We need a pair of electric manipulator arms for our small autonomous underwater vehicle, one on each flank, each with a claw. Marine labs want to collect samples and loggers on whichever side faces the job, and two of them will dive with our first units this season. Plan on five pairs a year. A small machine shop with two machinists will build them. There is no money for moulds or dies, and any made-to-order cutter has to earn its keep. Aim for €30,000 a pair in parts and shop time.

Users dive to 100 m, over silt, in currents up to 0.8 m/s, and rinse the gear afterwards. Each arm must carry 5 kg in its claw at full stretch, at least 1 m out from the flank, and in air too, because they check it on deck. Rate the shoulder's lift at 120 N·m and whatever works the claw at 560 N. The claw should close right round things up to 130 mm across. I want 45° up and 75° down, a quarter turn in 30 s, and 110° sideways in 10 s. If power fails, the arm and claw stay put with their load, and the arm stands 80 N·m sideways. The vehicle can turn itself to line up.

The flanks are flat. Each has a 160 mm round pad with four M8 holes on a 110 mm circle, 30° either side of upright at top and bottom, a 6 mm dowel at mid-height on that circle, and a 60 mm opening. Through the opening come 36 V, fused at 12 A an arm, and CAN, on a six-contact wet-mate plug for an M14 × 1 socket. Folded along the flank, either way, an arm may stick out 190 mm. The pair should weigh 25 kg in air. Our trim foam can take 6 kg an arm in sea water.

The designer's answer:

## What the load asks

The worst lift is on deck, with the arm level and straight. The closed claw's centre lies 1,030 mm from the shoulder hinge, so 50 N asks 52 N·m. The arm beyond that hinge weighs about 11.4 kg, centred 0.58 m out: 11.4 × 9.81 × 0.58 = 65 N·m. Together they make 117 N·m.

Sideways, water is the load. An arm 1.22 m long and about 0.12 m wide sees ½ × 1025 × 0.12 × 1.22²/2 × v² = 46 v², or 29 N·m at 0.8 m/s. Swung upstream at 11°/s, it sees ½ × 1025 × 0.12 × ∫(0.8 + 0.19r)² r dr = 42 N·m.

## Four axes, and the same arm twice

An upright swing axis aims the arm. Three parallel hinges, 370 and 220 mm apart, set the claw's distance, height and pitch. A wrist roll would add another motor, seals and board to an arm that is already heavy, and the vehicle can turn itself.

Both arms are identical, one turned half round, so they fold opposite ways. A mirrored pair would need left and right pedestals. Either way each arm stays outside its own flank, so the claws never meet and the pair can't work on one object together.

The swing axis stands 64 mm off the flank. Folded to 90°, the 130 mm upper tube would cut 1 mm into the hull. The arm stops at 88°, where the tube's near end clears by 3.9 mm.

## Slow lift, quick swing

| Choice | Option | Result |
|---|---|---|
| Hinges | electric cylinder on a 60 mm crank | over 143° of travel its lever falls to 19 mm, so 120 N·m asks 6.3 kN; loses |
| | planetary drum on the hinge | needs three times the swing drum's torque; loses |
| | worm, motor inside the tube | slow, but a small brake holds it; chosen |
| Swing | the same worm drive | 110° takes 27.5 s; loses |
| | strain wave gear and planetary stages | 20°/s; chosen, with a brake |
| Housings | oil-filled | up to 2.9 kg of oil in the upper tube alone; loses |
| | dry | must resist 1 MPa; chosen |

## Three hinges, one drive

A 32 mm gear motor (8 N·m, 48 rpm) turns the worm through 25 and 40 teeth. The worm meshes with a sector of a 45-tooth wheel. Speed is 48/1.6/45 rpm, or 4°/s. At a friction of 0.2 the worm passes on 29 %, and the rest of the train about 78 %: 8 × 1.6 × 45 × 0.29 × 0.78 = 130 N·m.

| Axis | Needs | Drive gives |
|---|---|---|
| Swing | 29 N·m held, 42 swung upstream | 3.5 × 16 × 0.9² − 4 = 41 N·m |
| Shoulder | 117 N·m | 130 N·m |
| Elbow | about 63 N·m | 130 N·m |
| Wrist | about 36 N·m | 130 N·m |

Elbow and wrist are oversized, but one drive made thirty times a year saves set-ups and spares.

At the 150 N·m peak the sector pushes the worm with 150/0.045 = 3.3 kN. Needle thrust bearings, 30 kN static, take it. The pinion's mesh force is 10/0.0125/cos 20° = 850 N, so the pinion runs between two bearings, one of them in a bridge, and the motor shaft gives only torque.

The hinge runs wet. Its only moving seals are on the worm's 14 mm lands, each a PTFE lip with an O-ring behind it. A nylon wiper closes round the sector's rim to hold grease in and silt out.

The sector sits on a hexagon shaft. Coned caps spread the shaft's slit ends tight in the outer ears, and a pinch screw grips the sector. At the shoulder the sector points 13° down, so the same piece serves the uneven travel.

## A swing drive in a 48 mm drum

A frameless motor drives a 50:1 strain wave gear, then two 4:1 planetary stages in one ring, 800:1 in all. Two pivot pins in bushes take the arm's tilting moment, and an acetal washer on the drum's neck takes its weight, so both stay off the gears. The moment here is about 134 N·m; over 114 mm it puts 1.2 kN on each bush, or 11 MPa on 18 × 6 mm. At 100 m the sea presses the 35 mm output land inward with 960 N, which the same washer takes.

## Tubes that float most of their weight

The upper tube is bored to a 2 mm wall between thick ends, which hold the screws. That removes 2.0 kg. It buckles at 2.6E(t/D)^2.5/(L/D − 0.45√(t/D)) = 2.8 MPa; a 1 mm wall would go at 0.5 MPa. The 4.5 mm bulkhead of its fork, 104 mm across, sees 0.75 × (52/4.5)² = 100 MPa, taken as clamped at its rim and without the socket's hole.

## A claw that closes into a ring

Two sickle jaws share a sliding pivot. Pushing it out 78 mm makes the links pull each jaw open by 35°. Closed, they leave a hole 152 mm high. A 0.6 N·m motor turns a Tr10 × 2 screw through equal gears: 0.58/(0.0045 × 0.228) = about 560 N at a friction of 0.15. Sea pressure on the 18 mm rod, 254 N at 100 m, helps to close the claw and leaves about 300 N to open it.

## Made from stock

| Pieces | Material | Process, and what it asks |
|---|---|---|
| Pedestal, yoke, heads, forks, claw body | aluminium 6061-T6 | turned, milled, tumbled, anodised; opposite ears bored, reamed or broached in line |
| Link tubes | aluminium 6061-T6 | turned from thick tube; the bore widens behind each mouth |
| Drum | aluminium 6061-T6 | bored from both ends, outside milled |
| Jaws, claw links | aluminium 6061-T6 | milled from plate and bar |
| Worms, output flanges | stainless steel 1.4108, listed as 420 | turned, hardened; seal lands ground |
| Sectors | phosphor bronze | milled from plate; flanks ball-milled, as thirty a year don't pay for a hob |
| Planets, suns, spur gears, pinions | 16MnCr5 | hobbed, case-hardened |
| Ring gear, middle carrier, flexspline hub | 42CrMo4 | turned; teeth wire-eroded, the hub's hexagon broached |
| Hinge shafts | titanium grade 2 | turned, flats ground, slit |
| Hinge drums | acetal | turned, broached; journal, thrust washer and spacer in one |
| Pivot pins, push rod, rod eye | stainless steel 316 | turned; the eye also milled |
| Mesh wipers | PA12 | powder printed; their inner recess follows worm and cartridges |

Motors, strain wave set, brake, encoder, lead screw, bearings, seals and connectors are bought. Zinc anodes sit on pedestal, yoke and every head.

## Wiring, assembly and service

Each motor has its own driver board. Power and CAN run from board to board, crossing each hinge as a 5 mm plug-in jumper. Each link is therefore sealed, built and vacuum-tested alone, and a leak stays in its link. Leak tapes lie in pedestal, links and claw; the drum has none.

Build the drum, fit it in the yoke, then pin the yoke and screw the drum to the pedestal. Build each head with its worm drive, then close its tube; the wrist gets its claw first. Join the links with shaft, caps and pinch screw, and plug in the jumper last. Service reverses that last step and renews the grease.

## Check against the brief

| Target | Verdict |
|---|---|
| 5 kg at 1 m; 120 N·m lift | centre of grip 1,196 mm from the flank; 130 N·m worked out, but only 8 % over and at a guessed friction, and the hinge brakes will add to the 117 needed: to be summed again with them, then tested; slit shafts and sector teeth to be worked out at the 150 N·m peak, then proof-loaded |
| 560 N at the claw | to be tested; no margin, and the drag of the rod's seal and bushes still comes off: it has to be worked out, and the gear motor given the torque to cover it |
| 130 mm objects | met, 152 mm |
| 45° up, 75° down | met, 55° and 88° |
| Quarter turn in 30 s | met, 22.5 s |
| 110° sideways in 10 s | 5.5 s in still water, with 130° available; motor to be tested at 2,670 rpm |
| 0.8 m/s current | holding takes 29 of 41 N·m; swinging upstream at 11°/s asks 42 for ten seconds, so the strain wave gear sees (42 + 4)/(16 × 0.9²) = 3.55 N·m, just over its lasting 3.5 but well under the 8 or so that its size takes in repeated peaks; to be tested |
| Stays put without power | missed at the hinges, to be tested at the claw; the worms lock only while friction exceeds 0.085. Each hinge's gear motor needs a spring-applied brake that holds at least 2 N·m at its output, where the loaded arm puts 117/(45 × 1.6) = 1.63 N·m without the worm's help; its room in the tubes has to be worked out, as the wrist tube's mouth leaves only 4 mm behind the motor |
| 80 N·m sideways | brake holds 0.12 × 800 = 96 N·m; the strain wave gear sees 5 N·m against 3.5 rated and about 8 in repeated peaks, to be tested |
| 100 m | upper tube passes by calculation; bulkheads and every room to be proof-tested |
| Silt, rinsing | the hinge drums run open and can be rinsed, but fine silt can enter there and through the wiper's 0.2 mm gap; wear to be tested |
| 190 mm folded | met, 164 mm at the claw flange |
| Pad, plug | met for the 145 mm disc, M8 holes and M14 × 1 socket; both pedestals take the dowel on the left, seen from outside: do both your pads have it there? |
| 12 A | about 11.4 A with all motors at peak and hinge brakes like the swing's, to be tested |
| 25 kg a pair | missed: about 28.5 kg by my sum, before the hinge brakes. Smaller elbow and wrist drives would save some, but cost more set-ups; can your vehicle carry the excess instead? |
| 6 kg an arm in water | about 4.6 kg before the hinge brakes, to be weighed with them |
| €30,000 | not costed, nor are the two machinists' hours for five pairs, and both sums are due before release; no moulds or dies needed; served by catalogue gear motors, one hinge drive, aluminium housings and no sector hob; broaching the teeth of ring gears and middle carriers, ten of each a year, may not earn its cutters, so these teeth are wire-eroded, and have to be priced that way |

The sector is the wearing piece, since its mesh is greased but not sealed. The drum has room for only one output lip. A leak there would drown the encoder and brake before it reached the pedestal's tape, so the drum's base needs a leak sensor, which isn't in the model yet. Swing play of about 0.9° means some 18 mm at the claw.

The model that follows doesn't yet have the hinge brakes or the drum's leak sensor. Please don't release it for building until they are in, cost and hours are summed, and you have answered on weight and dowels: without the brakes, a loaded arm could sink onto someone on deck.

design.py (build123d, millimetres) builds the pieces and their assembly, and ends with product, the parts list, where each made piece names the folder of its shop programs. Its other words: bodies: what moves as one, the first standing still; joins: how the copies of a body hold; joints: a tree, each at 0 in the pose drawn; stops: copies that meet at the end of a range; loops: pins that close a linkage; couples: gears, screws, belts and cables; cables: drawn only; order: each copy with the way it comes from, and how far; show: about six seconds of the product at work; stands: false if it is held, hung or bolted down; mounted: what a wall, door or bench holds; yearly: how many are made in a year; spec: the ratings, loads, sizes and flows of such a product; drives: what moves each axis; tools: tool points with their payload. Part 1 of 4:

FILE: design.py
"""Twin underwater manipulator: two like arms, each with four rotary axes and a ring claw.

A link's pieces are drawn in its own frame: the origin on its hinge, x along the link, y along the hinge.
"""
import math
from collections import defaultdict, namedtuple

from build123d import *


# ---------------------------------------------------------------- the pair, and its pose
HEIGHT = 918
SPAN, STAGGER = 670, 290  # between the two shoulder axes, across and along the vehicle
POSE = {"right": (88, 0, 0, 0), "left": (0, 85, 28, 33)}  # swing from square to the hull, then each hinge downward
SWING = (-42, 88)  # 130 degrees out from the stowed arm

# ---------------------------------------------------------------- links
# d, bore: the tube and its ends; outer: inner face of the ears that carry the link; ear: radius of its own ears
Link = namedtuple("Link", "name d bore length outer ear screw travel")
UPPER = Link("Upper arm", 130, 110, 370, 54, 33, 4, (-55, 88))
LOWER = Link("Lower arm", 120, 100, 220, 50, 35, 4, (-55, 55))
WRIST = Link("Wrist", 110, 96, 143, 45, 33, 3, (-45, 45))
# gap: from the tube's end to the next hinge; flat: outer face of the ears
Fork = namedtuple("Fork", "link next gap ear flat")
ELBOW_FORK, WRIST_FORK = Fork(UPPER, LOWER, 50, 32, 61), Fork(LOWER, WRIST, 38, 30, 56)
WALL, LAND = 2, 11.5  # the tubes are bored thin between their ends, to weigh little in water; they buckle at 28 bar, and dive to 10
FACE, STEP = 30, 34  # a head's face and the end of its flats, from the hinge
FLANGE, PLATE = 6, 4.5  # rim and wall of a head or fork, which is screwed to its tube so that the drive goes in
SPIGOT, SPIGOT_WALL, SLIP = 5.5, 3, 0.06
FLAT_WALL, HOLLOW_CORNER = 4, 6.5  # a head's hollow keeps this wall to its flats
EAR_T, EAR_GAP, EAR_STRAIGHT, FORK_STRAIGHT = 10, 1, 20, 9
CORD, GROOVE_W, GROOVE_DEEP = 1.5, 2, 1.15  # O-rings 1.5, squeezed 23 %
RIM_ANGLES, DOWEL_ANGLE, RIM_THREAD = (-30, 0, 30, 150, 180, 210), 15, 8  # from the top; a tube fits either way round
DOWEL_D, DOWEL_L, DOWEL_IN, DOWEL_PLAY = 3, 10, 6, 0.03  # ISO 2338
ANODE, ANODE_THREAD = (12, 10), 7.5  # a zinc ring on every head, yoke and pedestal
HEAD_ANODE, YOKE_ANODE, PED_ANODE = (-16, -20), (-20, 22), (24, -36)
CHAMFER, EDGE_BREAK = 0.5, 0.3

# ---------------------------------------------------------------- hinges
HINGE_D, THRUST_D = 35, 50
HINGE_PLAY, DRUM_END_PLAY = 0.35, 0.4  # soaked and warm, an acetal drum grows 0.2 across and 0.25 along
HEX, SHAFT_PLAY, SHAFT_THREAD, SHAFT_TAP = 22, 0.08, 16, 24  # a shaft's flats are ground to slip through the broached hexagons; tapped M16 x 1
CONE_D, CONE_L, SLIT, SHAFT_SLIT, SHAFT_SHORT = 19, 7, 1.5, 28, 0.2  # a cap's cone spreads the shaft's slit end tight in its ear
CAP_LIFT = 0.8  # its head stands off, so that it can spread the flats by 0.3; the fit needs 0.12 at most
BOSS_D, BOSS_H, FLUSH_D, FLUSH_H, CAP_SHANK = 31, 6, 28, 2, 21
KEY, KEY_DEEP = 6, 5  # the caps' pin ends are sockets for a hexagon key, ISO 2936
MODULE, WHEEL_TEETH, WORM_D, BACKLASH, FINE_BACKLASH = 2, 45, 22, 0.1, 0.04  # self-locking worm gear, 45 to 1
WORM_X = (MODULE * WHEEL_TEETH + WORM_D) / 2
WORM_LEAD, WORM_ROOT = math.pi * MODULE, WORM_D - 2.5 * MODULE
WORM_HALF, WORM_LAND, WORM_JOURNAL, WORM_HEX, HEX_PLAY, WORM_TAP, RUN_PLAY = 14, 14, 12, 10, 0.1, 12, 0.03  # hardened; its flanks are polished, its seal lands and journals ground
SECTOR_W, SECTOR_HUB, SECTOR_RIM, SECTOR_WEB, SECTOR_FILLET, SECTOR_TRIM = 18, 17.5, 39, 5, 5.5, 0.5
SECTOR_ARC, SHOULDER_DIP = 96, 13  # its rim fills the wiper over the whole travel; the middle of the shoulder's sector points down by the dip
HOB_R = WORM_D / 2 + 0.15  # the sector's flanks are the envelope of a worm a little larger than its own, so they bear in the middle first
WIPER_PLAY, WIPER_INNER = 0.2, 36  # the wiper shuts the worm's bore, which is packed with marine grease, round the sector's rim
LUG, PINCH_X, PINCH_SEAT = (27, 7), -20.5, 6  # the sector's slit hub is pinched on the hexagon
SLOT_W, SLOT_R, SLOT_CORNER, WINDOW = 21, 47.5, 3, (22, 42, 3.5)
POD_Y, POD_Z, POD_END, POD_BORE, POD_SCREWS, POD_THREAD = 20, 32.5, 72, 26.5, (9.5, 16), 8  # the worm's housing behind a head
BLISTER_X, BLISTER_Z = 38.5, 36  # a step round the housing's root keeps 2.3 mm of wall or more over the sector's slot
HOLLOW_X, GEAR_ROOM = 36.5, (25, 8)  # the floor above and below the housing, and the recess in it for the spur gear
CARTRIDGE_RIM, CARTRIDGE_RIM_T, CARTRIDGE_RING = 30.5, 3, 26  # the rim takes the worm's thrust on 108 mm2, 31 MPa at the peak
CARTRIDGE_END, CARTRIDGE_NOSE, SEAL_GAP = 18, (22, 20.5), 0.2
SECOND_SEAL, SECOND_DEEP = 23, 1.3  # an O-ring on the same land stands behind each worm seal, squeezed 13 %
WORM_SEAL, WORM_BUSH, WORM_BEARING = (14, 19, 4), (12, 14, 6), (12, 26, 4)  # bore, outside, width; needle thrust bearings take the worm's 3.3 kN
WORM_SHOULDER = POD_Z + WORM_BEARING[2]
END_SHIM, THRUST_COLLAR, GEAR_WASHER = (6, 12, 0.5), (6.4, 26, 3.5), (6.4, 18, 1.6)  # DIN 988 shims set the worm's end play
SPUR_MODULE, SPUR_TEETH, SPUR_W, PINION_TEETH, PINION_W, PINION_BORE = 1, 40, 5.5, 25, 5.5, 8
PINION_BEARING, PINION_SHOULDER, COUPLING_PLAY = (12, 18, 4), 13.6, 0.1  # two bearings 6701 take the mesh's 850 N; the motor's flatted shaft floats, and gives only torque
PINION_SEATS, PINION_JOURNAL = (-0.5 - PINION_BEARING[2], PINION_W + 0.2), PINION_BEARING[0] + 0.01  # where they begin, from the pinion's lower face; ground to m5
END_FLOAT = 0.2  # of a pinion and of the swing's rotor with their bearings, so that no screw clamps through the balls
D_FLAT, BOND = 1, 0.04  # depth of a shaft's flat; play of a bonded seat
MOTOR_X, PINION_END = WORM_X + SPUR_MODULE * (SPUR_TEETH + PINION_TEETH) / 2, PINION_SEATS[1] + PINION_BEARING[2]
MOUNT_T, MOUNT_FRONT, MOUNT_Y, MOUNT_CORNER = 3.5, 39.5, 22, 8  # motor plate and bearing plate, which keep the cartridges in
GEARMOTOR_SIZE, MOTOR_PILOT, MOTOR_PCD = (32, 71), (20, 2), 26  # diameter and length
MOTOR_Z = WORM_SHOULDER + PINION_SEATS[0] - MOTOR_PILOT[1]  # the motor's flange, on a pad under its plate
BRIDGE_W, BRIDGE_FOOT, BRIDGE_DOWELS, BRIDGE_LIP = 24, (14.5, 25), 17, 16.5  # carries the pinion's outer bearing; its foot's ends, from the motor's axis
BRIDGE_UNDER, BRIDGE_DECK, BRIDGE_RIB = 6.4, 9.7, (12, 11.2)  # heights over the plate; it is stepped to pass the wrist tube's mouth
PORT_IN, PORT_Z, PORT_THREAD, PORT_HEX, PORT_NOSE = 19.5, -25, 10, (12, 3), 5  # the jumpers' sockets, M10 x 1, in from a hinge's outer ear
PLUG_D, PLUG_H, OUTLET, BUS_D = 14, 11, (10, 7), 5  # their right-angle plugs: where the cable leaves, out and up
ARCH = {UPPER: (-6, 27), LOWER: (-10, 11), WRIST: (-4, 8)}  # a jumper's slack stands over its hinge: where, and how high with the arm straight
WRAP_R, LOOP_R, LOOP_Z = 21, 28, -32  # the jumpers lie round the hinge drums, and hang in a loop beside the shoulder's drum
TEST_THREAD, TEST_HEX = 8, (11, 4)  # test plugs, M8 x 1

# ---------------------------------------------------------------- driver board
BOARD_L, BOARD_W, BOARD_T, BOARD_CORNER, BOARD_HOLES, BOARD_HOLE = 40, 50, 1.6, 1, 40, 3.2
BOARD_X, SPACER, BOARD_THREAD = 68, 4, 5.5  # its middle on the side of the worm's housing
BUS_PLUG, MOTOR_PLUG, SENSOR_PLUG, LEAK_PLUG, PLUG_UP = -15.75, 0.5, 15, 7.5, 2.6  # along the board's edges; height of the leads
TAPE_W, TAPE_T, TAPE_END = 6, 0.8, 1  # leak tapes lie along the floor and the roof of each room, and end this far from its walls

# ---------------------------------------------------------------- pedestal and yoke
DISC_D, DISC_T, BACK, BODY_D = 145, 7, -64, 126
THROAT, THROAT_Y, PED_EAR, PED_SIDE = -34.5, 31, 29, -53
RELIEF_Y, RELIEF_X, RELIEF_Z, RELIEF_CORNER = 34.5, -62, 28, 6.5  # room for the stowed yoke
SADDLE_Y, SADDLE_Z, SADDLE_RIM, SADDLE_SEAT, SADDLE_PLAY = 15.5, 39.5, -23, -40, 0.1  # the drum's foot lies in its slot
FOOT_X, FOOT_Y, FOOT_FILLET, FOOT_SCREW_Y, FOOT_ROWS, FOOT_RING, LEAD_Z, LEAD_HOLE = -32, 13, 5.5, 6, (-10, 6, 22), (68, 21), -24, 14
HULL_PCD, HULL_ANGLES, HULL_THREAD, HULL_DOWEL = 110, (-30, 30, 150, 210), 14, 6  # four M8 and a dowel hole to the vehicle
ROOM_D, ROOM_Y, ROOM_FLOOR, PED_BOARD_Y = 78, -7, -43, -10  # 14 mm or more stay free in front of the bus plugs; off centre, clear of the stowed yoke
LID_T, LID_RIM, LID_EAR, LID_RIM_T, LID_SCREWS, LID_RING = 9, 80, 6.5, 2.5, 90, 4
SOCKET_Z, SOCKET_HEX, SOCKET_NOSE, SOCKET_THREAD, SPANNER_ROOM, LID_TEST_Z = -9, (19, 4), (15, 8), 14, (27, 16), 16  # the vehicle's plug goes on from behind
PED_PORT = (24, 12)
SHOULDER = 102  # from the upright axis to the upper arm's hinge
CHEEK_R, CHEEK_IN, CHEEK_OUT, WEB, WEB_Y, WEB_SIDE, WEB_FLOOR, HOOD = 33, 45, 54, 34, 41, 41, 41, 57
YOKE_BORE, YOKE_EAR, YOKE_STRAIGHT, YOKE_FILLET = 107, 31, 78, 8.5
SCOOP_X, SCOOP_R, SCOOP_Z, NOTCH_X, NOTCH_Z = 103, 65.6, -28, 50, -6  # room for the hanging upper arm
WEB_PORT, WEB_PORT_D, GROMMET = (14, 22), 20, (15, 24, 1)  # a jumper's plug passes the hole; the grommet's bore, rim and lip
BUSH, BUSH_FLANGE, SHORT_BUSH, LONG_BUSH = (18, 20, 26), 1, 6, 17  # flanged plain bushes: bore, outside and flange; their lengths
PIVOT_D, PIVOT_TOP, PIVOT_THREAD, PIVOT_PILOT, PIVOT_PLAY, MAGNET = BUSH[0], 62, 14, 2.5, 0.2, (6, 3)
POTTING = 0.8  # the epoxy over the magnet's face
MAGNET_DEEP = MAGNET[1] + POTTING
JOURNAL_PLAY = 0.11  # of a pivot pin in its acetal bush, which closes by 0.07 on deck at -20 C
PED_EAR_Z = CHEEK_OUT + PIVOT_PLAY + BUSH_FLANGE

# ---------------------------------------------------------------- shoulder drum
DRUM_D, DRUM_TOP, DRUM_BOTTOM, DRUM_BORE, DRUM_BLANK = 48, 40, -40, 41.5, 70
DRUM_NECK, NECK_TOP, THRUST_WASHER = 47, 42, (40, 47.4, 1)  # the sea presses the output flange on the neck with 960 N, and so not on the gears
OUTPUT_D, OUTPUT_T = 66, 3
OUTPUT_PCD, OUTPUT_SINK, OUTPUT_DOWEL = 56, 0.5, (4, 12)  # its screws and dowels
WASHER_GROOVE = THRUST_WASHER[0] - 0.3, THRUST_WASHER[1] + 0.3  # in the flange's underside
BASE_D, BASE_END = 56, -44.7
BASE_BORE, BASE_FLOOR, BASE_RING, BASE_SCREW, PRONG, ENCODER_Z = 36, -42.7, -38.5, (-22.5, 8.5), (3.3, 2), -43.5
NIP = 0.05  # the clamp disc stands off its face, so that it grips the bearing
PLANET_MODULE, SUN_TEETH, PLANET_TEETH, PLANETS, STUB_TOOTH = 0.7, 17, 17, 4, 0.8  # two planetary stages of 4 to 1 in one ring follow the strain wave gear
RING_TEETH, PLANET_PCD = SUN_TEETH + 2 * PLANET_TEETH, PLANET_MODULE * (SUN_TEETH + PLANET_TEETH)
RING_Z, RING_W, RING_PRESS = 21, 15.8, 0.04  # the ring gear is knurled and pressed in
INPUT_W, INPUT_PIN, PLANET_W, PLANET_PIN, PIN_PRESS, PLANET_LIFT = 3.5, (6, 6), 9, (6, 16), 0.02, 0.1  # planets and pins of the first and the second stage
MIDDLE_D, MIDDLE_T, OUTPUT_SUN_W, PIN_SEAT = 33.5, 2.5, 11.5, 6.9  # the second sun's teeth are its spline in the first carrier, where it is bonded
MIDDLE_Z, RING_TOP = RING_Z + INPUT_W + 3 * PLANET_LIFT, RING_Z + RING_W
SUN_HEX, SUN_TAIL, SUN_PLAY, HUB_SHOULDER = 8, 2.5, 0.1, (27, 0.8)  # the sun floats on its hexagon, so that the planets share the load
OUTPUT_SEAL, BACK_UP, PLANET_SHIM, HUB_BEARING = (35, 42, 4), (35.3, 41.8, 1), (28, 40, 1), (25, 32, 4)  # a steel ring backs the seal; bearing 6705
SEAL_Z, SHIM_Z = RING_TOP + BACK_UP[2], RING_Z - PLANET_SHIM[2]
HUB_Z, SUN_Z = SHIM_Z - HUB_BEARING[2], SHIM_Z + HUB_SHOULDER[1]
WAVE_OD, WAVE_W, WAVE_PCD, WAVE_PD, WAVE_CUP, WAVE_HUB, WAVE_RISE = 40, 5, 35, 27.94, 17.2, 12.5, 3.6  # size 11
WAVE_BOSS, WAVE_BORE, WAVE_BOSS_PCD, WAVE_BOSS_T, WAVE_RATIO = 17.5, 7, 12.5, 2.4, 50
CLAMP_D, CLAMP_T, LEDGE_D = 27, 1, 30
SPLINE_Z = HUB_Z - CLAMP_T - WAVE_CUP  # the circular spline's seat
STATOR_D, STATOR_L, STATOR_BORE, WINDING, ROTOR_BORE, AIR_GAP, STATOR_Z, HALL_BOARD = 40, 8, 25.5, 3.6, 17, 0.4, -13.8, 2.5
SPINDLE, ROTOR_SHOULDER, ROTOR_COLLAR, SPINDLE_END = (5, 11, 5), 6.8, 19, -39  # bearings 685
STUB_D, STUB_FLAT, WAVE_SHAFT, K5 = 4, 0.5, 5, 0.004  # the rotor shaft's ends; the oversize of a bearing's journal
FRONT_T, FRONT_RIM, SHIELD_HUB, FRONT_NOSE, FRONT_Z, LIP, KEY_WAY = 2.5, (29, 1.2), 20, 16, -17, 0.7, (4, 3)  # the front shield's nose lies inside the rotor
CUP_ROOM = 0.4  # the front shield is recessed under the flexspline's turning rim
REAR_BORE, REAR_T, REAR_Z, REAR_NOTCH = 37.6, 2.6, -25.3, (13, 14)  # two prongs of the base stand in the notch and keep it at the leads' hole
BRAKE_D, BRAKE_L, BRAKE_PCD, BRAKE_HUB, ENCODER = 31, 9, 26, 10, (16, 3)
BRAKE_Z, FRONT_SHOULDER = REAR_Z - SPINDLE[2] - LIP, FRONT_Z - END_FLOAT
STUBS = SPINDLE_END + BRAKE_L - 2, SPLINE_Z - WAVE_W - WAVE_RISE  # where the seats of the brake's hub and the wave generator begin

# ---------------------------------------------------------------- claw
COLLAR_D, COLLAR_T, SLEEVE_D, NECK = 109, 3, 92, 156
STEM_D, STEM_END, CLAW_FLANGE_D, CLAW_FLANGE, CLAW_FLANGE_T = 90, 238, 138, 175, 8
CLAW_SPIGOT, CLAW_MOUTH, CLAW_ROOM, CLAW_PCD, CLAW_SEAT, CLAW_RING, CLAW_WALL = 86, 70, 85, 78, 128, 139, 224
GUIDE, GUIDE_SEAT, GUIDE_PLAY = (20, 23), 2, 0.1  # the nut slides in this tube, which takes the side load off the rod's bushes
STUD_X, LUG_R, LUG_Z, LUG_IN, PIN_D = 258.5, 13, 30, 13.5, 16
PIN_PLAY, PIN_GROOVE = 0.13, (4.2, 1.2)  # 0.05 once both are anodised; width and depth of a set screw's groove
LINK_L, LINK_R, LINK_T, LAP_ANGLE = 99, 19, 10, 30
JAW_T, JAW_BOSS, JAW_EAR, JAW_EAR_R, JAW_LOBE, JAW_LAP, JAW_NIB = 26, 24, 91, 25, 39.5, 40.5, 6
JAW_OUTER, JAW_INNER, JAW_HOLLOW = ((114, -3), 119), ((143, -10), 86), 120  # centres and radii of its arcs
JAW_PLAY, TIP_COAT = 0.2, 0.025  # between the flanks; left off each tip for the anodising
LINK_OUT = JAW_BOSS + JAW_PLAY + LINK_T
PIVOT_X = STUD_X + math.sqrt(LINK_L**2 - JAW_EAR**2)
STROKE, JAW_OPEN, LINK_SWING, CLAW_FRAME = 78, 35, 18, 308
ROD_D, ROD_BORE, ROD_START, ROD_END, ROD_HOLLOW, ROD_SEAL, ROD_BEVEL = 18, 13, 146, 262, 239, (18, 26, 5), (0.9, 2.5)
EYE_D, EYE_T, EYE_NECK, EYE_THREAD, EYE_SHANK = 30, 10, 16, 10, 12
GLAND_L, GLAND_W, GLAND_T, GLAND_SCREWS, GLAND_NOSE, SEAL_GROOVE, ROD_CLEAR = 52, 26, 3, 41, 25, 6, 18.4
POCKET_X = STEM_END - SEAL_GROOVE - 2 * BUSH_FLANGE  # the rod seal lies between the flanges of the rod's two bushes
CARRIER_D, CARRIER_T, CARRIER_SPIGOT, CARRIER_HOLE, CARRIER_HOLE_Y, MOTOR_POCKET, LIP_DOWEL = 95, 8, 4, 13, 25.5, 25, 46.5
CABLE_WAYS, CABLE_BUSH = (105, 60), (11, CARRIER_HOLE, 15)  # from the top, for the motor's lead and the signal leads; nylon bushes line them
KEEPER_D, KEEPER_BORE, KEEPER_T, KEEPER_PCD, KEEPER_FLAT = 39, 14, 2, 25, 15.5
SCREW_D, SCREW_LEAD, SCREW_END, SCREW_BEARING, NUT, NUT_THREAD = 10, 2, 233, (6, 17, 9), (GUIDE[0] - GUIDE_PLAY, 8), 14  # Tr10 x 2; a double-row angular contact bearing 30/6 takes its thrust both ways
CLAW_TEETH, CLAW_GEAR_W, CLAW_GEAR_HUB, CLAW_SHAFT, GEAR_NUT = 23, 5, (9, 2.5), 6, (10, 5.2)  # nut ISO 4032
CLAW_MOTOR, CLAW_PILOT, CLAW_MOTOR_PCD = (22, 70), (13, 2), 17
CARRIER_X, GUIDE_X, CLAW_MOTOR_Z = CLAW_SEAT - CARRIER_T, CLAW_SEAT + CARRIER_SPIGOT - GUIDE_SEAT, -SPUR_MODULE * CLAW_TEETH

# ---------------------------------------------------------------- screws: pitch, clearance hole, cap head, countersunk head, key
PITCH = {2: 0.4, 2.5: 0.45, 3: 0.5, 4: 0.7, 6: 1, 8: 1.25, 10: 1.5}
CLEAR = {2: 2.4, 2.5: 2.9, 3: 3.4, 4: 4.5, 6: 6.6}
HEAD = {2: 3.8, 2.5: 4.5, 3: 5.5, 4: 7, 6: 10}
SUNK_HEAD = 2.24
SCREW_KEY = {2: 1.5, 2.5: 2, 3: 2.5, 4: 3, 6: 5}
FINE, RELIEF_W = 1, 1.6  # pitch of all fine threads, and the width of their reliefs
SCREWS = {"Flange screw": ("ISO10642", 4, 12), "Wrist screw": ("ISO10642", 3, 12), "Plate screw": ("ISO10642", 4, 10), "Motor screw": ("ISO10642", 3, 8),
          "Saddle screw": ("ISO4762", 4, 16), "Carrier screw": ("ISO4762", 4, 16), "Spline screw": ("ISO7380", 2.5, 12), "Flexspline screw": ("ISO4762", 2, 6),
          "Brake screw": ("ISO4762", 2, 12), "Claw motor screw": ("ISO4762", 2, 12), "Board screw": ("ISO7380", 3, 10), "Anode screw": ("ISO4762", 4, 16),
          "Worm screw": ("ISO7380", 6, 12), "Pinch screw": ("ISO4762", 6, 16), "Bridge screw": ("ISO10642", 4, 20), "Gearmotor screw": ("ISO10642", 3, 10), "Pin set screw": ("ISO4026", 4, 6)}

X, Y, Z = Vector(1, 0, 0), Vector(0, 1, 0), Vector(0, 0, 1)
UP, DOWN = (Align.CENTER, Align.CENTER, Align.MIN), (Align.CENTER, Align.CENTER, Align.MAX)
ACROSS_FLATS = Plane.XY.rotated((0, 0, 30))  # for a hexagon with a flat toward x
FAR = 200  # further than any piece is thick


# ================================================================ features
def chamfered(profile):
    """The corners (radius, place along the axis) of a turned profile; a third number chamfers its corner."""
    points = []
    for k, (r, a, *size) in enumerate(profile):
        if not size:
            points.append((r, a))
            continue
        for other in (profile[k - 1], profile[(k + 1) % len(profile)]):
            share = size[0] / math.dist((r, a), other[:2])
            points.append((r + (other[0] - r) * share, a + (other[1] - a) * share))
    return points


def half_section(profile, axis=Axis.Z):
    """The sketch of a turned profile about Z or X."""
    points = chamfered(profile)
    with BuildSketch(Plane.XZ if axis == Axis.Z else Plane.XY) as section:
        with BuildLine():
            Polyline(*(points if axis == Axis.Z else [(a, r) for r, a in points]), close=True)
        make_face()
    return section.sketch


def across(y):
    """The plane square to the hinges at y: its axes are x and z, and it faces -y."""
    return Plane.XZ.offset(-y)


def tangent(centre, r, point, side):
    """Where a line from a point touches a circle."""
    dx, dy = point[0] - centre[0], point[1] - centre[1]
    angle = math.atan2(dy, dx) + side * math.acos(r / math.hypot(dx, dy))
    return centre[0] + r * math.cos(angle), centre[1] + r * math.sin(angle)


def ear_outline(plane, centre, r, shoulder, half, root):
    """A round ear about x = centre that widens to +-half at x = shoulder, and is full width from there to x = root."""
    way = math.copysign(1, root - centre)
    x, y = tangent((centre, 0), r, (shoulder, half), way)
    with BuildSketch(plane) as ear:
        with BuildLine():
            ThreePointArc((x, y), (centre - way * r, 0), (x, -y))
            Polyline((x, -y), (shoulder, -half), (shoulder, -FAR), (root, -FAR), (root, FAR), (shoulder, FAR), (shoulder, half), (x, y))
        make_face()
    return ear.sketch


def block(x0, x1, y0, y1, z0, z1, mode=Mode.ADD):
    with Locations((min(x0, x1), min(y0, y1), min(z0, z1))):
        Box(abs(x1 - x0), abs(y1 - y0), abs(z1 - z0), align=Align.MIN, mode=mode)


def facing(point, out, x=None):
    """A place on a face, with its z pointing out of the face."""
    return Plane(origin=Vector(point), x_dir=x, z_dir=out).location


def about_x(x, r, angles):
    """Points on a circle about the x axis, by their angles from the top."""
    return [(x, r * math.sin(math.radians(a)), r * math.cos(math.radians(a))) for a in angles]


def about_z(z, d, count, start=0, centre=(0, 0)):
    angles = [math.radians(start + k * 360 / count) for k in range(count)]
    return [(centre[0] + d / 2 * math.cos(a), centre[1] + d / 2 * math.sin(a), z) for a in angles]


# kind: drill, ream, bore, flat (flat-bottomed), seat (flat-bottomed and reamed), tap, sink (for a countersunk screw M d, its head "under" the face) or lead (the chamfer of a bore)
Holes = namedtuple("Holes", "what kind d depth at out through pitch under", defaults=(False, None, 0))


def lead_ins(d, centres, half, axis):
    """Chamfers at both ends of bores that reach half to each side of their centres."""
    return [Holes("lead-in", "lead", d, CHAMFER, [tuple(Vector(c) + s * half * axis) for c in centres], s * axis) for s in (1, -1)]


def core_depth(holes):
    """How deep a blind tapped hole is drilled."""
    return holes.depth + 2 * (holes.pitch or PITCH[holes.d])


def drill(table):
    """Cuts a table of holes in the part that is being built."""
    for h in table:
        with Locations(*[facing(p, h.out) for p in h.at]):
            Cylinder((CLEAR[h.d] if h.kind == "sink" else h.d) / 2, h.depth, align=DOWN, mode=Mode.SUBTRACT)
            if h.kind == "tap" and not h.through:
                Cylinder((h.d - (h.pitch or PITCH[h.d])) / 2, core_depth(h), align=DOWN, mode=Mode.SUBTRACT)
            if h.kind == "lead":
                Cone(h.d / 2, h.d / 2 + h.depth, h.depth, align=DOWN, mode=Mode.SUBTRACT)
            if h.kind == "sink":
                r = SUNK_HEAD * h.d / 2 + h.under
                Cone(h.d / 2, r, r - h.d / 2, align=DOWN, mode=Mode.SUBTRACT)


def hexagon_hole(plane, flats, depth=FAR, both=True):
    with BuildSketch(plane) as hole:
        RegularPolygon(flats / 2, 6, major_radius=False)
    extrude(hole.sketch, amount=-depth, both=both, mode=Mode.SUBTRACT)


def flatted(d, flat):
    """A bore with a flat toward +x."""
    with BuildSketch() as bore:
        Circle(d / 2)
        with Locations((d / 2 - flat, 0)):
            Rectangle(d, d, align=(Align.MIN, Align.CENTER), mode=Mode.SUBTRACT)
    return bore.sketch


def involute(module, teeth, backlash, r):
    """Half the angle, in radians, of the space between two involute teeth of 20 degrees, at a radius."""
    pitch, angle = module * teeth / 2, math.radians(20)
    roll = math.acos(min(pitch * math.cos(angle) / r, 1))
    return (math.pi * module / 2 + backlash) / (2 * pitch) - (math.tan(angle) - angle) + (math.tan(roll) - roll)


def tooth_gap(module, teeth, at=0, backlash=BACKLASH, inside=False):
    """The space between two teeth, about the angle at; a ring gear's has the form of a tooth."""
    pitch = module * teeth / 2
    root, tip = (pitch - module, pitch + 1.25 * module) if inside else (pitch - 1.25 * module, pitch + 1.2 * module)

    def flank(r, side):
        half = math.pi / teeth - involute(module, teeth, -backlash, r) if inside else involute(module, teeth, backlash, r)
        return r * math.cos(math.radians(at) + side * half), r * math.sin(math.radians(at) + side * half)

    low = max(pitch * math.cos(math.radians(20)), root)
    with BuildSketch() as gap:
        with BuildLine():
            for side in (1, -1):
                ThreePointArc(flank(low, side), flank(pitch, side), flank(tip, side))
                if low > root:
                    Line(flank(root, side), flank(low, side))
            Line(flank(root, 1), flank(root, -1))
            Line(flank(tip, 1), flank(tip, -1))
        make_face()
    return gap.sketch


def ring_groove(r, start):
    """The corners of an O-ring's groove in a spigot that fits a bore of radius r, in rising order."""
    return [(r - SLIP / 2, start), (r - GROOVE_DEEP, start), (r - GROOVE_DEEP, start + GROOVE_W), (r - SLIP / 2, start + GROOVE_W)]


# ================================================================ pedestal
def pedestal_profile():
    return [(0, BACK), (DISC_D / 2, BACK, 1), (DISC_D / 2, BACK + DISC_T, 1), (BODY_D / 2, BACK + DISC_T), (BODY_D / 2, PED_EAR), (0, PED_EAR)]


def lid_place():
    """The lid's outer face; its x is up."""
    return Plane(origin=(BACK, ROOM_Y, 0), x_dir=Z, z_dir=X)


def lid_screws(x):
    return [(x, ROOM_Y, s * LID_SCREWS / 2) for s in (1, -1)]


def lid_outline(plane, play=0):
    """Its round rim, drawn out to two ears."""
    r, ear, x = LID_RIM / 2 + play, LID_EAR + play, LID_SCREWS / 2
    normal = Vector(1, 0).rotate(Axis.Z, math.degrees(math.acos((r - ear) / x)))
    with BuildSketch(plane) as rim:
        with BuildLine():
            RadiusArc((x + ear, 0), normal * ear + (x, 0), -ear)
            Line(normal * ear + (x, 0), normal * r)
            RadiusArc(normal * r, (0, r), -r)
            mirror(about=Plane.YZ)
            mirror(about=Plane.XZ)
        make_face()
    return rim.sketch


def foot_screws(x):
    return [(x, s * FOOT_SCREW_Y, z) for z in FOOT_ROWS for s in (1, -1)]


def foot_dowels(x):
    return [(x, 0, z) for z in FOOT_ROWS[::2]]


def pedestal_holes():
    wall = FOOT_X - ROOM_FLOOR
    return [Holes("M8 to the vehicle", "tap", 8, HULL_THREAD, about_x(BACK, HULL_PCD / 2, HULL_ANGLES), -X),
            Holes("dowel to the vehicle", "ream", HULL_DOWEL, 8, about_x(BACK, HULL_PCD / 2, [270]), -X),
            Holes("room for the board", "bore", ROOM_D, ROOM_FLOOR - BACK, [(BACK, ROOM_Y, 0)], -X),
            Holes("lead-in", "lead", ROOM_D, 0.8, [(BACK + LID_RIM_T, ROOM_Y, 0)], -X),
            Holes("lid screws", "tap", 3, 7, lid_screws(BACK + LID_RIM_T), -X),
            Holes("drum screws", "drill", CLEAR[4], wall, foot_screws(ROOM_FLOOR), -X, True),
            Holes("heads of the drum screws", "flat", 7.5, SADDLE_SEAT - ROOM_FLOOR, foot_screws(ROOM_FLOOR), -X),
            Holes("leads and plugs from the drum", "drill", LEAD_HOLE, wall, [(ROOM_FLOOR, 0, LEAD_Z)], -X, True),
            Holes("board screws", "tap", 3, BOARD_THREAD, [(ROOM_FLOOR, PED_BOARD_Y + s * BOARD_HOLES / 2, 0) for s in (1, -1)], -X),
            Holes("jumper's socket", "tap", PORT_THREAD, THROAT - ROOM_FLOOR, [(THROAT, *PED_PORT)], X, True, FINE),
            Holes("anode", "tap", 4, ANODE_THREAD, [(THROAT, *PED_ANODE)], X),
            Holes("dowels of the drum", "ream", DOWEL_D, DOWEL_IN, foot_dowels(FOOT_X), X),
            Holes("both pivot bushes in line", "ream", BUSH[1], BODY_D, [(0, 0, BODY_D / 2)], Z, True)]


def make_pedestal():
    with BuildPart() as pedestal:
        revolve(half_section(pedestal_profile(), Axis.X), Axis.X)
        with BuildSketch() as plan:  # the ears, and the flank that falls away to the disc
            nose = tangent((0, 0), PED_EAR, (THROAT, THROAT_Y), -1)
            with BuildLine():
                ThreePointArc(nose, (PED_EAR, 0), (nose[0], -nose[1]))
                Line((nose[0], -nose[1]), (THROAT, -THROAT_Y))
                TangentArc((THROAT, -THROAT_Y), (PED_SIDE, -BODY_D / 2), tangent=(-1, -6))
                Polyline((PED_SIDE, -BODY_D / 2), (PED_SIDE, -FAR), (-FAR, -FAR), (-FAR, FAR), (THROAT - 4, FAR), (THROAT - 4, RELIEF_Y), (THROAT, THROAT_Y), nose)
            make_face()
            fillet([plan.vertices().sort_by_distance((THROAT, s * THROAT_Y, 0))[0] for s in (1, -1)], YOKE_FILLET)
        extrude(amount=FAR, both=True, mode=Mode.INTERSECT)
        block(THROAT, FAR, -FAR, FAR, -PED_EAR_Z, PED_EAR_Z, Mode.SUBTRACT)
        block(THROAT, SADDLE_RIM, -SADDLE_Y, SADDLE_Y, -SADDLE_Z, SADDLE_Z)
        block(FOOT_X, FAR, -FOOT_Y - SADDLE_PLAY, FOOT_Y + SADDLE_PLAY, -SADDLE_Z, SADDLE_Z, Mode.SUBTRACT)
        extrude(lid_outline(lid_place(), 0.1), amount=LID_RIM_T, dir=X, mode=Mode.SUBTRACT)  # the lid's rim lies flush
        block(BACK + DISC_T, FAR, RELIEF_Y, FAR, -FAR, FAR, Mode.SUBTRACT)
        with BuildSketch(across(RELIEF_Y)):
            with Locations((RELIEF_X, 0)):
                RectangleRounded(FAR, 2 * RELIEF_Z, RELIEF_CORNER, align=(Align.MIN, Align.CENTER))
        extrude(amount=-FAR, mode=Mode.SUBTRACT)
        drill(pedestal_holes())
    return pedestal.part


def lid_profile():
    r, rim = ROOM_D / 2, LID_SCREWS / 2 + LID_EAR + 1
    return [(0, 0), (rim, 0), (rim, LID_RIM_T), (r - SLIP / 2, LID_RIM_T), *ring_groove(r, LID_RING), (r - SLIP / 2, LID_T, CHAMFER), (0, LID_T)]


def lid_holes():
    ports = (("socket", SOCKET_Z, SOCKET_THREAD, SPANNER_ROOM[0]), ("test plug", LID_TEST_Z, TEST_THREAD, SPANNER_ROOM[1]))
    return [Holes("screws", "sink", 3, LID_RIM_T, about_z(0, LID_SCREWS, 2), -Z, True),
            *[h for what, x, d, room in ports for h in (Holes(f"spanner for the {what}", "flat", room, SOCKET_HEX[1], [(x, 0, 0)], -Z),
                                                        Holes(what, "tap", d, LID_T - SOCKET_HEX[1], [(x, 0, SOCKET_HEX[1])], -Z, True, FINE))]]


def make_pedestal_lid():
    """It is pushed in without turning, so that the socket's lead lies still; its x is up."""
    with BuildPart() as lid:
        revolve(half_section(lid_profile()), Axis.Z)
        extrude(lid_outline(Plane.XY), amount=LID_T, dir=Z, mode=Mode.INTERSECT)
        drill(lid_holes())
    return lid.part


# ================================================================ yoke
def yoke_profile():
    return [(0, -CHEEK_R), (BODY_D / 2, -CHEEK_R), (BODY_D / 2, SHOULDER + YOKE_EAR), (YOKE_BORE / 2, SHOULDER + YOKE_EAR), (YOKE_BORE / 2, WEB_FLOOR), (0, WEB_FLOOR)]


def yoke_holes():
    cheek = CHEEK_OUT - CHEEK_IN
    return [Holes("output flange screws", "sink", 3, cheek, about_z(CHEEK_OUT, OUTPUT_PCD, 4, 45), Z, True, under=OUTPUT_SINK),
            Holes("output flange dowels", "ream", OUTPUT_DOWEL[0] + DOWEL_PLAY, cheek, about_z(CHEEK_OUT, OUTPUT_PCD, 4), Z, True),
            Holes("both pivot pins in line", "tap", PIVOT_THREAD, 2 * CHEEK_OUT, [(0, 0, CHEEK_OUT)], Z, True, FINE),
            *[Holes("pivot pin's pilot", "bore", PIVOT_D, PIVOT_PILOT, [(0, 0, s * CHEEK_OUT)], s * Z) for s in (1, -1)],
            Holes("jumper", "drill", WEB_PORT_D, WEB_FLOOR - WEB, [(WEB, *WEB_PORT)], -X, True),
            Holes("anode", "tap", 4, WEB_FLOOR - WEB, [(WEB, *YOKE_ANODE)], -X, True),
            *[Holes("flush cap", "flat", FLUSH_D + 0.5, BODY_D / 2 - ELBOW_FORK.flat, [(SHOULDER, s * BODY_D / 2, 0)], s * Y) for s in (1, -1)]]


def make_yoke():
    half = math.sqrt((BODY_D / 2) ** 2 - UPPER.outer**2)
    with BuildPart() as yoke:
        revolve(half_section(yoke_profile(), Axis.X), Axis.X)
        with BuildSketch():  # the cheeks, and the web's rounded flanks
            nose = tangent((0, 0), CHEEK_R, (WEB - YOKE_FILLET, WEB_Y - YOKE_FILLET + 1), 1)
            with BuildLine():
                ThreePointArc(nose, (-CHEEK_R, 0), (nose[0], -nose[1]))
                for s in (1, -1):
                    Line((nose[0], s * nose[1]), (WEB - YOKE_FILLET, s * (WEB_Y - YOKE_FILLET + 1)))
                    TangentArc((WEB - YOKE_FILLET, s * (WEB_Y - YOKE_FILLET + 1)), (WEB, s * (WEB_Y + 1)), tangent=(1, 0))
                    TangentArc((WEB, s * (WEB_Y + 1)), (WEB_SIDE, s * (BODY_D / 2 + 1)), tangent=(0, s))
                Polyline((WEB_SIDE, BODY_D / 2 + 1), (FAR, BODY_D / 2 + 1), (FAR, -BODY_D / 2 - 1), (WEB_SIDE, -BODY_D / 2 - 1))
            make_face()
        extrude(amount=FAR, both=True, mode=Mode.INTERSECT)
        block(-FAR, WEB, -FAR, FAR, -CHEEK_IN, CHEEK_IN, Mode.SUBTRACT)
        for s in (1, -1):
            block(-FAR, WEB, -FAR, FAR, s * CHEEK_OUT, s * FAR, Mode.SUBTRACT)
        for start, top in ((HOOD, FAR), (NOTCH_X, NOTCH_Z)):  # between the ears
            with BuildSketch(Plane.XY.offset(top)):
                with Locations((start, 0)):
                    RectangleRounded(FAR, 2 * UPPER.outer, YOKE_FILLET, align=(Align.MIN, Align.CENTER))
            extrude(amount=-2 * FAR, mode=Mode.SUBTRACT)
        with Locations((SCOOP_X, 0, SCOOP_Z)):
            Cylinder(SCOOP_R, FAR, align=DOWN, mode=Mode.SUBTRACT)
        extrude(ear_outline(Plane.XZ, SHOULDER, YOKE_EAR, YOKE_STRAIGHT, half + 0.1, -FAR), amount=FAR, both=True, mode=Mode.INTERSECT)
        drill(yoke_holes())
        hexagon_hole(Plane.XZ.rotated((0, SHOULDER_DIP, 0)).shift_origin((SHOULDER, 0, 0)), HEX)
    return yoke.part


def pivot_profile():
    r, tip, neck = PIVOT_THREAD / 2, CHEEK_IN - CHEEK_OUT + 0.2, -PIVOT_PILOT - RELIEF_W
    pilot, journal = (PIVOT_D - RUN_PLAY) / 2, (PIVOT_D - JOURNAL_PLAY) / 2
    return [(0, tip + MAGNET_DEEP), (MAGNET[0] / 2 + 0.05, tip + MAGNET_DEEP), (MAGNET[0] / 2 + 0.05, tip), (r, tip, 0.7), (r, neck), (r - 0.8, neck), (r - 0.8, -PIVOT_PILOT),
            (pilot, -PIVOT_PILOT, CHAMFER), (pilot, 0), (journal, PIVOT_PLAY), (journal, PIVOT_TOP - CHEEK_OUT, CHAMFER), (0, PIVOT_TOP - CHEEK_OUT)]


def key_socket(top):
    """A broached socket for the hexagon key, with room for the chips."""
    hexagon_hole(Plane.XY.offset(top), KEY + 0.1, KEY_DEEP, both=False)
    drill([Holes("socket", "drill", KEY, KEY_DEEP + 1, [(0, 0, top)], Z)])


def make_pivot_pin():
    with BuildPart() as pin:
        revolve(half_section(pivot_profile()), Axis.Z)
        key_socket(PIVOT_TOP - CHEEK_OUT)
    return pin.part


# ================================================================ shoulder drum and its inside
def drum_profile():
    """The blank from which drum and foot are milled, with all its bores."""
    r, bore, seal, shim, bearing, wave = DRUM_BLANK / 2, DRUM_BORE / 2, OUTPUT_SEAL[1] / 2, PLANET_SHIM[1] / 2 + 0.05, HUB_BEARING[1] / 2, WAVE_OD / 2 + 0.02
    return [(bore, DRUM_BOTTOM, 0.8), (r, DRUM_BOTTOM), (r, DRUM_TOP), (DRUM_NECK / 2, DRUM_TOP), (DRUM_NECK / 2, NECK_TOP, 0.3), (seal, NECK_TOP, CHAMFER),
            (seal, RING_TOP), (bore, RING_TOP - CHAMFER), (bore, RING_Z), (shim, RING_Z), (shim, SHIM_Z),
            (bearing, SHIM_Z, 0.3), (bearing, HUB_Z), (LEDGE_D / 2, HUB_Z), (LEDGE_D / 2, SPLINE_Z), (wave, SPLINE_Z), (wave, STATOR_Z - STATOR_L, 0.3), (bore, STATOR_Z - STATOR_L)]


def base_screws(z):
    return [(BASE_SCREW[0], s * BASE_SCREW[1], z) for s in (1, -1)]


def drum_holes():
    return [Holes("circular spline screws", "tap", 2.5, 6.8, about_z(SPLINE_Z, WAVE_PCD, 6, 30), -Z),
            Holes("base screws", "tap", 3, 8.2, base_screws(DRUM_BOTTOM), -Z),
            Holes("saddle screws", "tap", 4, 9.2, foot_screws(FOOT_X), -X),
            Holes("dowels", "ream", DOWEL_D + DOWEL_PLAY, DOWEL_L - DOWEL_IN + CHAMFER, foot_dowels(FOOT_X), -X),
            Holes("leads and their plugs", "drill", LEAD_HOLE, -FOOT_X - BASE_BORE / 2, [(FOOT_X, 0, LEAD_Z)], -X, True)]


def foot_ring_place():
    """The middle of the O-ring that goes round the foot's screws, dowels and leads; its x is up."""
    return Plane(origin=(FOOT_X, 0, (LEAD_Z + FOOT_ROWS[-1]) / 2), x_dir=Z, z_dir=X)


def make_drum():
    with BuildPart() as drum:
        revolve(half_section(drum_profile()), Axis.Z)
        with BuildSketch() as plan:
            Circle(DRUM_D / 2)
            Rectangle(-FOOT_X, 2 * FOOT_Y, align=(Align.MAX, Align.CENTER))
            fillet(plan.vertices().group_by(Axis.X)[1], FOOT_FILLET)
            chamfer(plan.vertices().group_by(Axis.X)[0], CHAMFER)
        extrude(amount=FAR, both=True, mode=Mode.INTERSECT)
        with BuildSketch(foot_ring_place()):
            SlotOverall(*(size + GROOVE_W for size in FOOT_RING))
            SlotOverall(*(size - GROOVE_W for size in FOOT_RING), mode=Mode.SUBTRACT)
        extrude(amount=GROOVE_DEEP, mode=Mode.SUBTRACT)
        drill(drum_holes())
    return drum.part


def drum_base_profile():
    r, top = DRUM_BORE / 2, BRAKE_Z + PRONG[1]
    return [(0, BASE_END), (BASE_D / 2, BASE_END, CHAMFER), (BASE_D / 2, DRUM_BOTTOM, CHAMFER), (r - SLIP / 2, DRUM_BOTTOM), *ring_groove(r, BASE_RING), (r - SLIP / 2, top, CHAMFER),
            (BASE_BORE / 2, top), (BASE_BORE / 2, BASE_FLOOR), (ENCODER[0] / 2 + 0.05, BASE_FLOOR), (ENCODER[0] / 2 + 0.05, ENCODER_Z), (0, ENCODER_Z)]


def drum_base_holes():
    return [Holes("screws", "sink", 3, DRUM_BOTTOM - BASE_END, base_screws(BASE_END), -Z, True)]


def make_drum_base():
    """It is pushed in without turning, so that the encoder's lead and the rear shield lie still."""
    with BuildPart() as base:
        revolve(half_section(drum_base_profile()), Axis.Z)
        with BuildSketch(Plane.XY.offset(BRAKE_Z)):  # all of the rim but its two prongs
            Circle(BASE_D / 2)
            with Locations(*[(0, s * ((REAR_NOTCH[1] - PRONG[0]) / 2 - 0.1)) for s in (1, -1)]):
                Rectangle(FAR, PRONG[0], align=(Align.MAX, Align.CENTER), mode=Mode.SUBTRACT)
        extrude(amount=PRONG[1], mode=Mode.SUBTRACT)
        drill(drum_base_holes())
    return base.part


def output_profile(stock=0):
    """stock: what the lathe leaves on the seal's land for grinding."""
    land, under = OUTPUT_SEAL[0] / 2 + stock, CHEEK_IN - OUTPUT_T
    return [(0, RING_TOP), (land, RING_TOP, 0.8 + stock), (land, under), (OUTPUT_D / 2, under, CHAMFER), (OUTPUT_D / 2, CHEEK_IN, CHAMFER), (0, CHEEK_IN)]


def output_holes():
    return [Holes("planet pins", "seat", PLANET_PIN[0] - PIN_PRESS, PIN_SEAT, about_z(RING_TOP, PLANET_PCD, PLANETS), -Z),
            Holes("yoke screws", "tap", 3, OUTPUT_T, about_z(CHEEK_IN, OUTPUT_PCD, 4, 45), Z, True),
            Holes("yoke dowels", "ream", OUTPUT_DOWEL[0] - PIN_PRESS, OUTPUT_T, about_z(CHEEK_IN, OUTPUT_PCD, 4), Z, True)]


def make_output_flange():
    """The second stage's carrier. It runs with the yoke on the pivot pins, and rests on the drum's thrust washer; its land is hardened and ground."""
    with BuildPart() as flange:
        revolve(half_section(output_profile()), Axis.Z)
        with BuildSketch(Plane.XY.offset(NECK_TOP + THRUST_WASHER[2])):
            Circle(WASHER_GROOVE[1] / 2)
            Circle(WASHER_GROOVE[0] / 2, mode=Mode.SUBTRACT)
        extrude(amount=-OUTPUT_T, mode=Mode.SUBTRACT)
        drill(output_holes())
    return flange.part


def make_flat_ring(bore, outside, thick):
    with BuildPart() as ring:
        Cylinder(outside / 2, thick, align=UP)
        Hole(bore / 2)
    return ring.part

def make_thrust_washer():
    return make_flat_ring(*THRUST_WASHER)


def make_backing_ring():
    return make_flat_ring(*BACK_UP)


def stub_tip(teeth):
    return PLANET_MODULE * (teeth / 2 + STUB_TOOTH)


def stub_gaps(teeth, at=0, inside=False, backlash=FINE_BACKLASH):
    return [tooth_gap(PLANET_MODULE, teeth, at + k * 360 / teeth, backlash, inside).face() for k in range(teeth)]


def ring_gear_profile():
    tip, r = PLANET_MODULE * (RING_TEETH / 2 - STUB_TOOTH), (DRUM_BORE + RING_PRESS) / 2
    return [(tip, 0), (r, 0, 0.3), (r, RING_W, 0.3), (tip, RING_W, 0.3)]


def make_ring_gear():
    """With a tooth toward +x."""
    gaps = stub_gaps(RING_TEETH, 180 / RING_TEETH, inside=True)
    with BuildPart() as ring:
        revolve(half_section(ring_gear_profile()), Axis.Z)
        extrude(gaps, amount=RING_W, dir=(0, 0, 1), mode=Mode.SUBTRACT)
    return ring.part


def planet_profile(wide, stock=0):
    """stock: what the lathe leaves in its bore for grinding."""
    bore, tip = (PLANET_PIN[0] + RUN_PLAY) / 2 - stock, stub_tip(PLANET_TEETH)
    return [(bore, 0, 0.2 + stock), (tip, 0, 0.3), (tip, wide, 0.3), (bore, wide, 0.2 + stock)]


def make_stub_gear(profile, teeth):
    gaps = stub_gaps(teeth)
    with BuildPart() as gear:
        revolve(half_section(profile), Axis.Z)
        extrude(gaps, amount=RING_W, dir=(0, 0, 1), mode=Mode.SUBTRACT)
    return gear.part


def make_planet_gear():
    return make_stub_gear(planet_profile(PLANET_W), PLANET_TEETH)


def make_input_planet():
    return make_stub_gear(planet_profile(INPUT_W), PLANET_TEETH)


def output_sun_profile():
    tip = stub_tip(SUN_TEETH)
    return [(0, 0), (tip, 0, 0.3), (tip, OUTPUT_SUN_W, 0.3), (0, OUTPUT_SUN_W)]


def make_output_sun():
    return make_stub_gear(output_sun_profile(), SUN_TEETH)


def middle_profile():
    bore = PLANET_MODULE * (SUN_TEETH / 2 - STUB_TOOTH)
    return [(bore, 0), (MIDDLE_D / 2, 0, 0.3), (MIDDLE_D / 2, MIDDLE_T, 0.3), (bore, MIDDLE_T, 0.3)]


def middle_spline():
    return stub_gaps(SUN_TEETH, 180 / SUN_TEETH, True, 0)


def middle_holes():
    return [Holes("planet pins", "ream", INPUT_PIN[0] - PIN_PRESS, MIDDLE_T, about_z(0, PLANET_PCD, PLANETS), -Z, True)]


def make_middle_carrier():
    """The first stage's carrier. It floats between both sets of planets, so that they share the load."""
    spline = middle_spline()
    with BuildPart() as carrier:
        revolve(half_section(middle_profile()), Axis.Z)
        extrude(spline, amount=MIDDLE_T, dir=(0, 0, 1), mode=Mode.SUBTRACT)
        drill(middle_holes())
    return carrier.part


def sun_profile():
    tail, tip, top = SUN_HEX / math.sqrt(3) + 0.2, stub_tip(SUN_TEETH), MIDDLE_Z - PLANET_LIFT - SUN_Z
    return [(0, -SUN_TAIL), (tail, -SUN_TAIL, CHAMFER), (tail, 0), (tip, 0, 0.3), (tip, top, 0.3), (0, top)]


def hexagon_end(plane, flats, long):
    """Leaves a hexagon of the shaft that stands on a plane."""
    with BuildSketch(plane) as waste:
        Circle(flats)
        RegularPolygon(flats / 2, 6, major_radius=False, mode=Mode.SUBTRACT)
    extrude(waste.sketch, amount=long, mode=Mode.SUBTRACT)


def make_sun_gear():
    gaps = stub_gaps(SUN_TEETH)
    with BuildPart() as sun:
        revolve(half_section(sun_profile()), Axis.Z)
        extrude(gaps, amount=RING_W, dir=(0, 0, 1), mode=Mode.SUBTRACT)
        hexagon_end(ACROSS_FLATS, SUN_HEX - SUN_PLAY, -SUN_TAIL)
    return sun.part


def hub_profile():
    pilot, journal, tip = WAVE_BORE / 2 - 0.02, (HUB_BEARING[0] + K5) / 2, HUB_Z - CLAMP_T - 2
    return [(0, tip), (pilot, tip, 0.3), (pilot, HUB_Z + NIP), (journal, HUB_Z + NIP, CHAMFER), (journal, SHIM_Z), (HUB_SHOULDER[0] / 2, SHIM_Z), (HUB_SHOULDER[0] / 2, SUN_Z, 0.3), (0, SUN_Z)]


def hub_holes():
    return [Holes("flexspline screws", "tap", 2, SUN_Z - HUB_Z - NIP, about_z(HUB_Z + NIP, WAVE_BOSS_PCD, 6), -Z, True),
            Holes("pilot of the hexagon", "flat", SUN_HEX, SUN_TAIL + 1, [(0, 0, SUN_Z)], Z)]


def make_flexspline_hub():
    with BuildPart() as hub:
        revolve(half_section(hub_profile()), Axis.Z)
        drill(hub_holes())
        hexagon_hole(ACROSS_FLATS.offset(SUN_Z), SUN_HEX, SUN_TAIL + CHAMFER, both=False)
    return hub.part


def clamp_disc_holes():
    return [Holes("flexspline screws", "drill", CLEAR[2], CLAMP_T, about_z(CLAMP_T, WAVE_BOSS_PCD, 6), Z, True),
            Holes("flexspline's pilot", "drill", WAVE_BORE + 0.4, CLAMP_T, [(0, 0, CLAMP_T)], Z, True)]


def make_clamp_disc():
    with BuildPart() as disc:
        Cylinder(CLAMP_D / 2, CLAMP_T, align=UP)
        drill(clamp_disc_holes())
    return disc.part


def front_shield_profile():
    top, seat, step, r, room = SPLINE_Z - WAVE_W, FRONT_Z + SPINDLE[2], STATOR_Z + 2.5, SPINDLE[1] / 2, WAVE_HUB / 2 + 0.5
    return [(r, FRONT_Z, 0.3), (FRONT_NOSE / 2, FRONT_Z, CHAMFER), (FRONT_NOSE / 2, step), (SHIELD_HUB / 2, step, CHAMFER), (SHIELD_HUB / 2, top - FRONT_T), (FRONT_RIM[0] / 2, top - FRONT_T),
            (FRONT_RIM[0] / 2, top - FRONT_RIM[1]), (WAVE_OD / 2, top - FRONT_RIM[1]), (WAVE_OD / 2, top, 0.3), (LEDGE_D / 2, top), (LEDGE_D / 2, top - CUP_ROOM), (room, top - CUP_ROOM),
            (room, seat + LIP), (r - 0.8, seat + LIP), (r - 0.8, seat), (r, seat)]


def front_shield_holes():
    return [Holes("circular spline screws", "drill", CLEAR[2.5], FRONT_T, about_z(SPLINE_Z - WAVE_W, WAVE_PCD, 6, 30), Z, True)]


def make_front_shield():
    with BuildPart() as shield:
        revolve(half_section(front_shield_profile()), Axis.Z)
        block(0, FAR, -KEY_WAY[0] / 2, KEY_WAY[0] / 2, SPLINE_Z - WAVE_W - KEY_WAY[1], FAR, Mode.SUBTRACT)  # for the key of the wave generator's set screws
        drill(front_shield_holes())
    return shield.part


def rear_shield_profile():
    r, outer, top = SPINDLE[1] / 2, DRUM_BORE / 2 - 0.02, STATOR_Z - STATOR_L
    return [(r - 0.8, BRAKE_Z), (outer, BRAKE_Z, 0.3), (outer, top, 0.3), (REAR_BORE / 2, top), (REAR_BORE / 2, REAR_Z), (r, REAR_Z, 0.3), (r, BRAKE_Z + LIP), (r - 0.8, BRAKE_Z + LIP)]


def rear_shield_holes():
    return [Holes("brake screws", "tap", 2, REAR_T, about_z(BRAKE_Z, BRAKE_PCD, 3), -Z, True)]


def make_rear_shield():
    with BuildPart() as shield:
        revolve(half_section(rear_shield_profile()), Axis.Z)
        with BuildSketch(Plane.XY.offset(BRAKE_Z + REAR_T)):  # room for the Hall sensors' board
            Circle(REAR_BORE / 2)
            Circle(SHIELD_HUB / 2, mode=Mode.SUBTRACT)
        extrude(amount=FAR, mode=Mode.SUBTRACT)
        block(-FAR, -REAR_NOTCH[0], -REAR_NOTCH[1] / 2, REAR_NOTCH[1] / 2, -FAR, FAR, Mode.SUBTRACT)  # way for the leads
        drill(rear_shield_holes())
    return shield.part


def rotor_shaft_profile():
    r, stub, hub, top, low = (SPINDLE[0] + K5) / 2, (STUB_D - BOND) / 2, (ROTOR_BORE - BOND) / 2, FRONT_Z - 0.5, STATOR_Z - STATOR_L - 2
    return [(0, SPINDLE_END), (stub, SPINDLE_END, 0.3), (stub, STUBS[0]), (r, STUBS[0], 0.2), (r, REAR_Z), (ROTOR_SHOULDER / 2, REAR_Z), (ROTOR_SHOULDER / 2, REAR_Z + 0.5),
            (ROTOR_COLLAR / 2, REAR_Z + 0.5), (ROTOR_COLLAR / 2, low), (hub, low), (hub, top, CHAMFER), (ROTOR_SHOULDER / 2, top), (ROTOR_SHOULDER / 2, FRONT_SHOULDER), (r, FRONT_SHOULDER), (r, STUBS[1] - 1),
            ((WAVE_SHAFT - BOND) / 2, STUBS[1]), ((WAVE_SHAFT - BOND) / 2, SPLINE_Z, 0.3), (0, SPLINE_Z)]


def make_rotor_shaft():
    with BuildPart() as shaft:
        revolve(half_section(rotor_shaft_profile()), Axis.Z)
        for d, shoulder, end in zip((STUB_D, WAVE_SHAFT), STUBS, (-FAR, FAR)):
            block((d - BOND) / 2 - STUB_FLAT, FAR, -FAR, FAR, shoulder, end, Mode.SUBTRACT)
    return shaft.part


# ================================================================ links
def rim_radius(link):
    """The circle of the screws in a tube's end."""
    return link.d / 2 - link.screw - 1


def tube_end(link):
    fork = {UPPER: ELBOW_FORK, LOWER: WRIST_FORK}.get(link)
    return link.length - fork.gap - FLANGE if fork else link.length


def tube_profile(link):
    start, end, r, thin = FACE + FLANGE, tube_end(link), link.d / 2, link.d / 2 - WALL
    far, land = (CLAW_SPIGOT / 2, CLAW_SEAT) if link is WRIST else (link.bore / 2, end - LAND)
    rim = (r, end, EDGE_BREAK) if link is WRIST else (r, end)  # the wrist tube's stands free beside the collar
    return [(link.bore / 2, start, 0.8), (r, start), rim, (far, end, 0.8), (far, land), (thin, land), (thin, start + LAND), (link.bore / 2, start + LAND)]


def tube_holes(link):
    ends = [(FACE + FLANGE, -X)] + [(tube_end(link), X)] * (link is not WRIST)
    holes = [h for x, out in ends for h in (Holes("flange screws", "tap", link.screw, RIM_THREAD, about_x(x, rim_radius(link), RIM_ANGLES), out),
                                            Holes("dowel", "ream", DOWEL_D, DOWEL_IN, about_x(x, rim_radius(link), [-out.X * DOWEL_ANGLE]), out))]
    return holes + [Holes("dowel of the claw", "ream", DOWEL_D, DOWEL_IN, [(CLAW_SEAT, 0, LIP_DOWEL)], -X)] * (link is WRIST)


def make_tube(link):
    with BuildPart() as tube:
        revolve(half_section(tube_profile(link), Axis.X), Axis.X)
        drill(tube_holes(link))
    return tube.part


def make_upper_arm_tube():
    return make_tube(UPPER)


def make_lower_arm_tube():
    return make_tube(LOWER)


def make_wrist_tube():
    return make_tube(WRIST)


def end_cap_profile(link, face, way, tip):
    """The blank of a head (way 1) or a fork (way -1): its ears reach from the face to the tip, its spigot into the tube."""
    r, fit = link.d / 2, link.bore / 2
    rim = [(r, FLANGE), (fit - SLIP / 2, FLANGE), *ring_groove(fit, FLANGE + 1.5), (fit - SLIP / 2, FLANGE + SPIGOT, 0.8)]
    return [(0, tip), (r, tip), *[(p[0], face + way * p[1], *p[2:]) for p in rim]]


def rim_holes(link, face, out):
    return [Holes("flange screws", "sink", link.screw, FLANGE, about_x(face, rim_radius(link), RIM_ANGLES), out, True),
            Holes("dowel", "flat", DOWEL_D + 0.1, DOWEL_L - DOWEL_IN + 0.3, about_x(face - out.X * FLANGE, rim_radius(link), [-out.X * DOWEL_ANGLE]), -out)]


def head_profile(link):
    pod = math.ceil(math.hypot(POD_Y, POD_Z)) + 0.5
    return [*end_cap_profile(link, FACE, 1, -link.ear), (pod, FACE + FLANGE + SPIGOT), (pod, POD_END), (0, POD_END)]


def board_screws(side):
    return [(BOARD_X, side * POD_Y, s * BOARD_HOLES / 2) for s in (1, -1)]
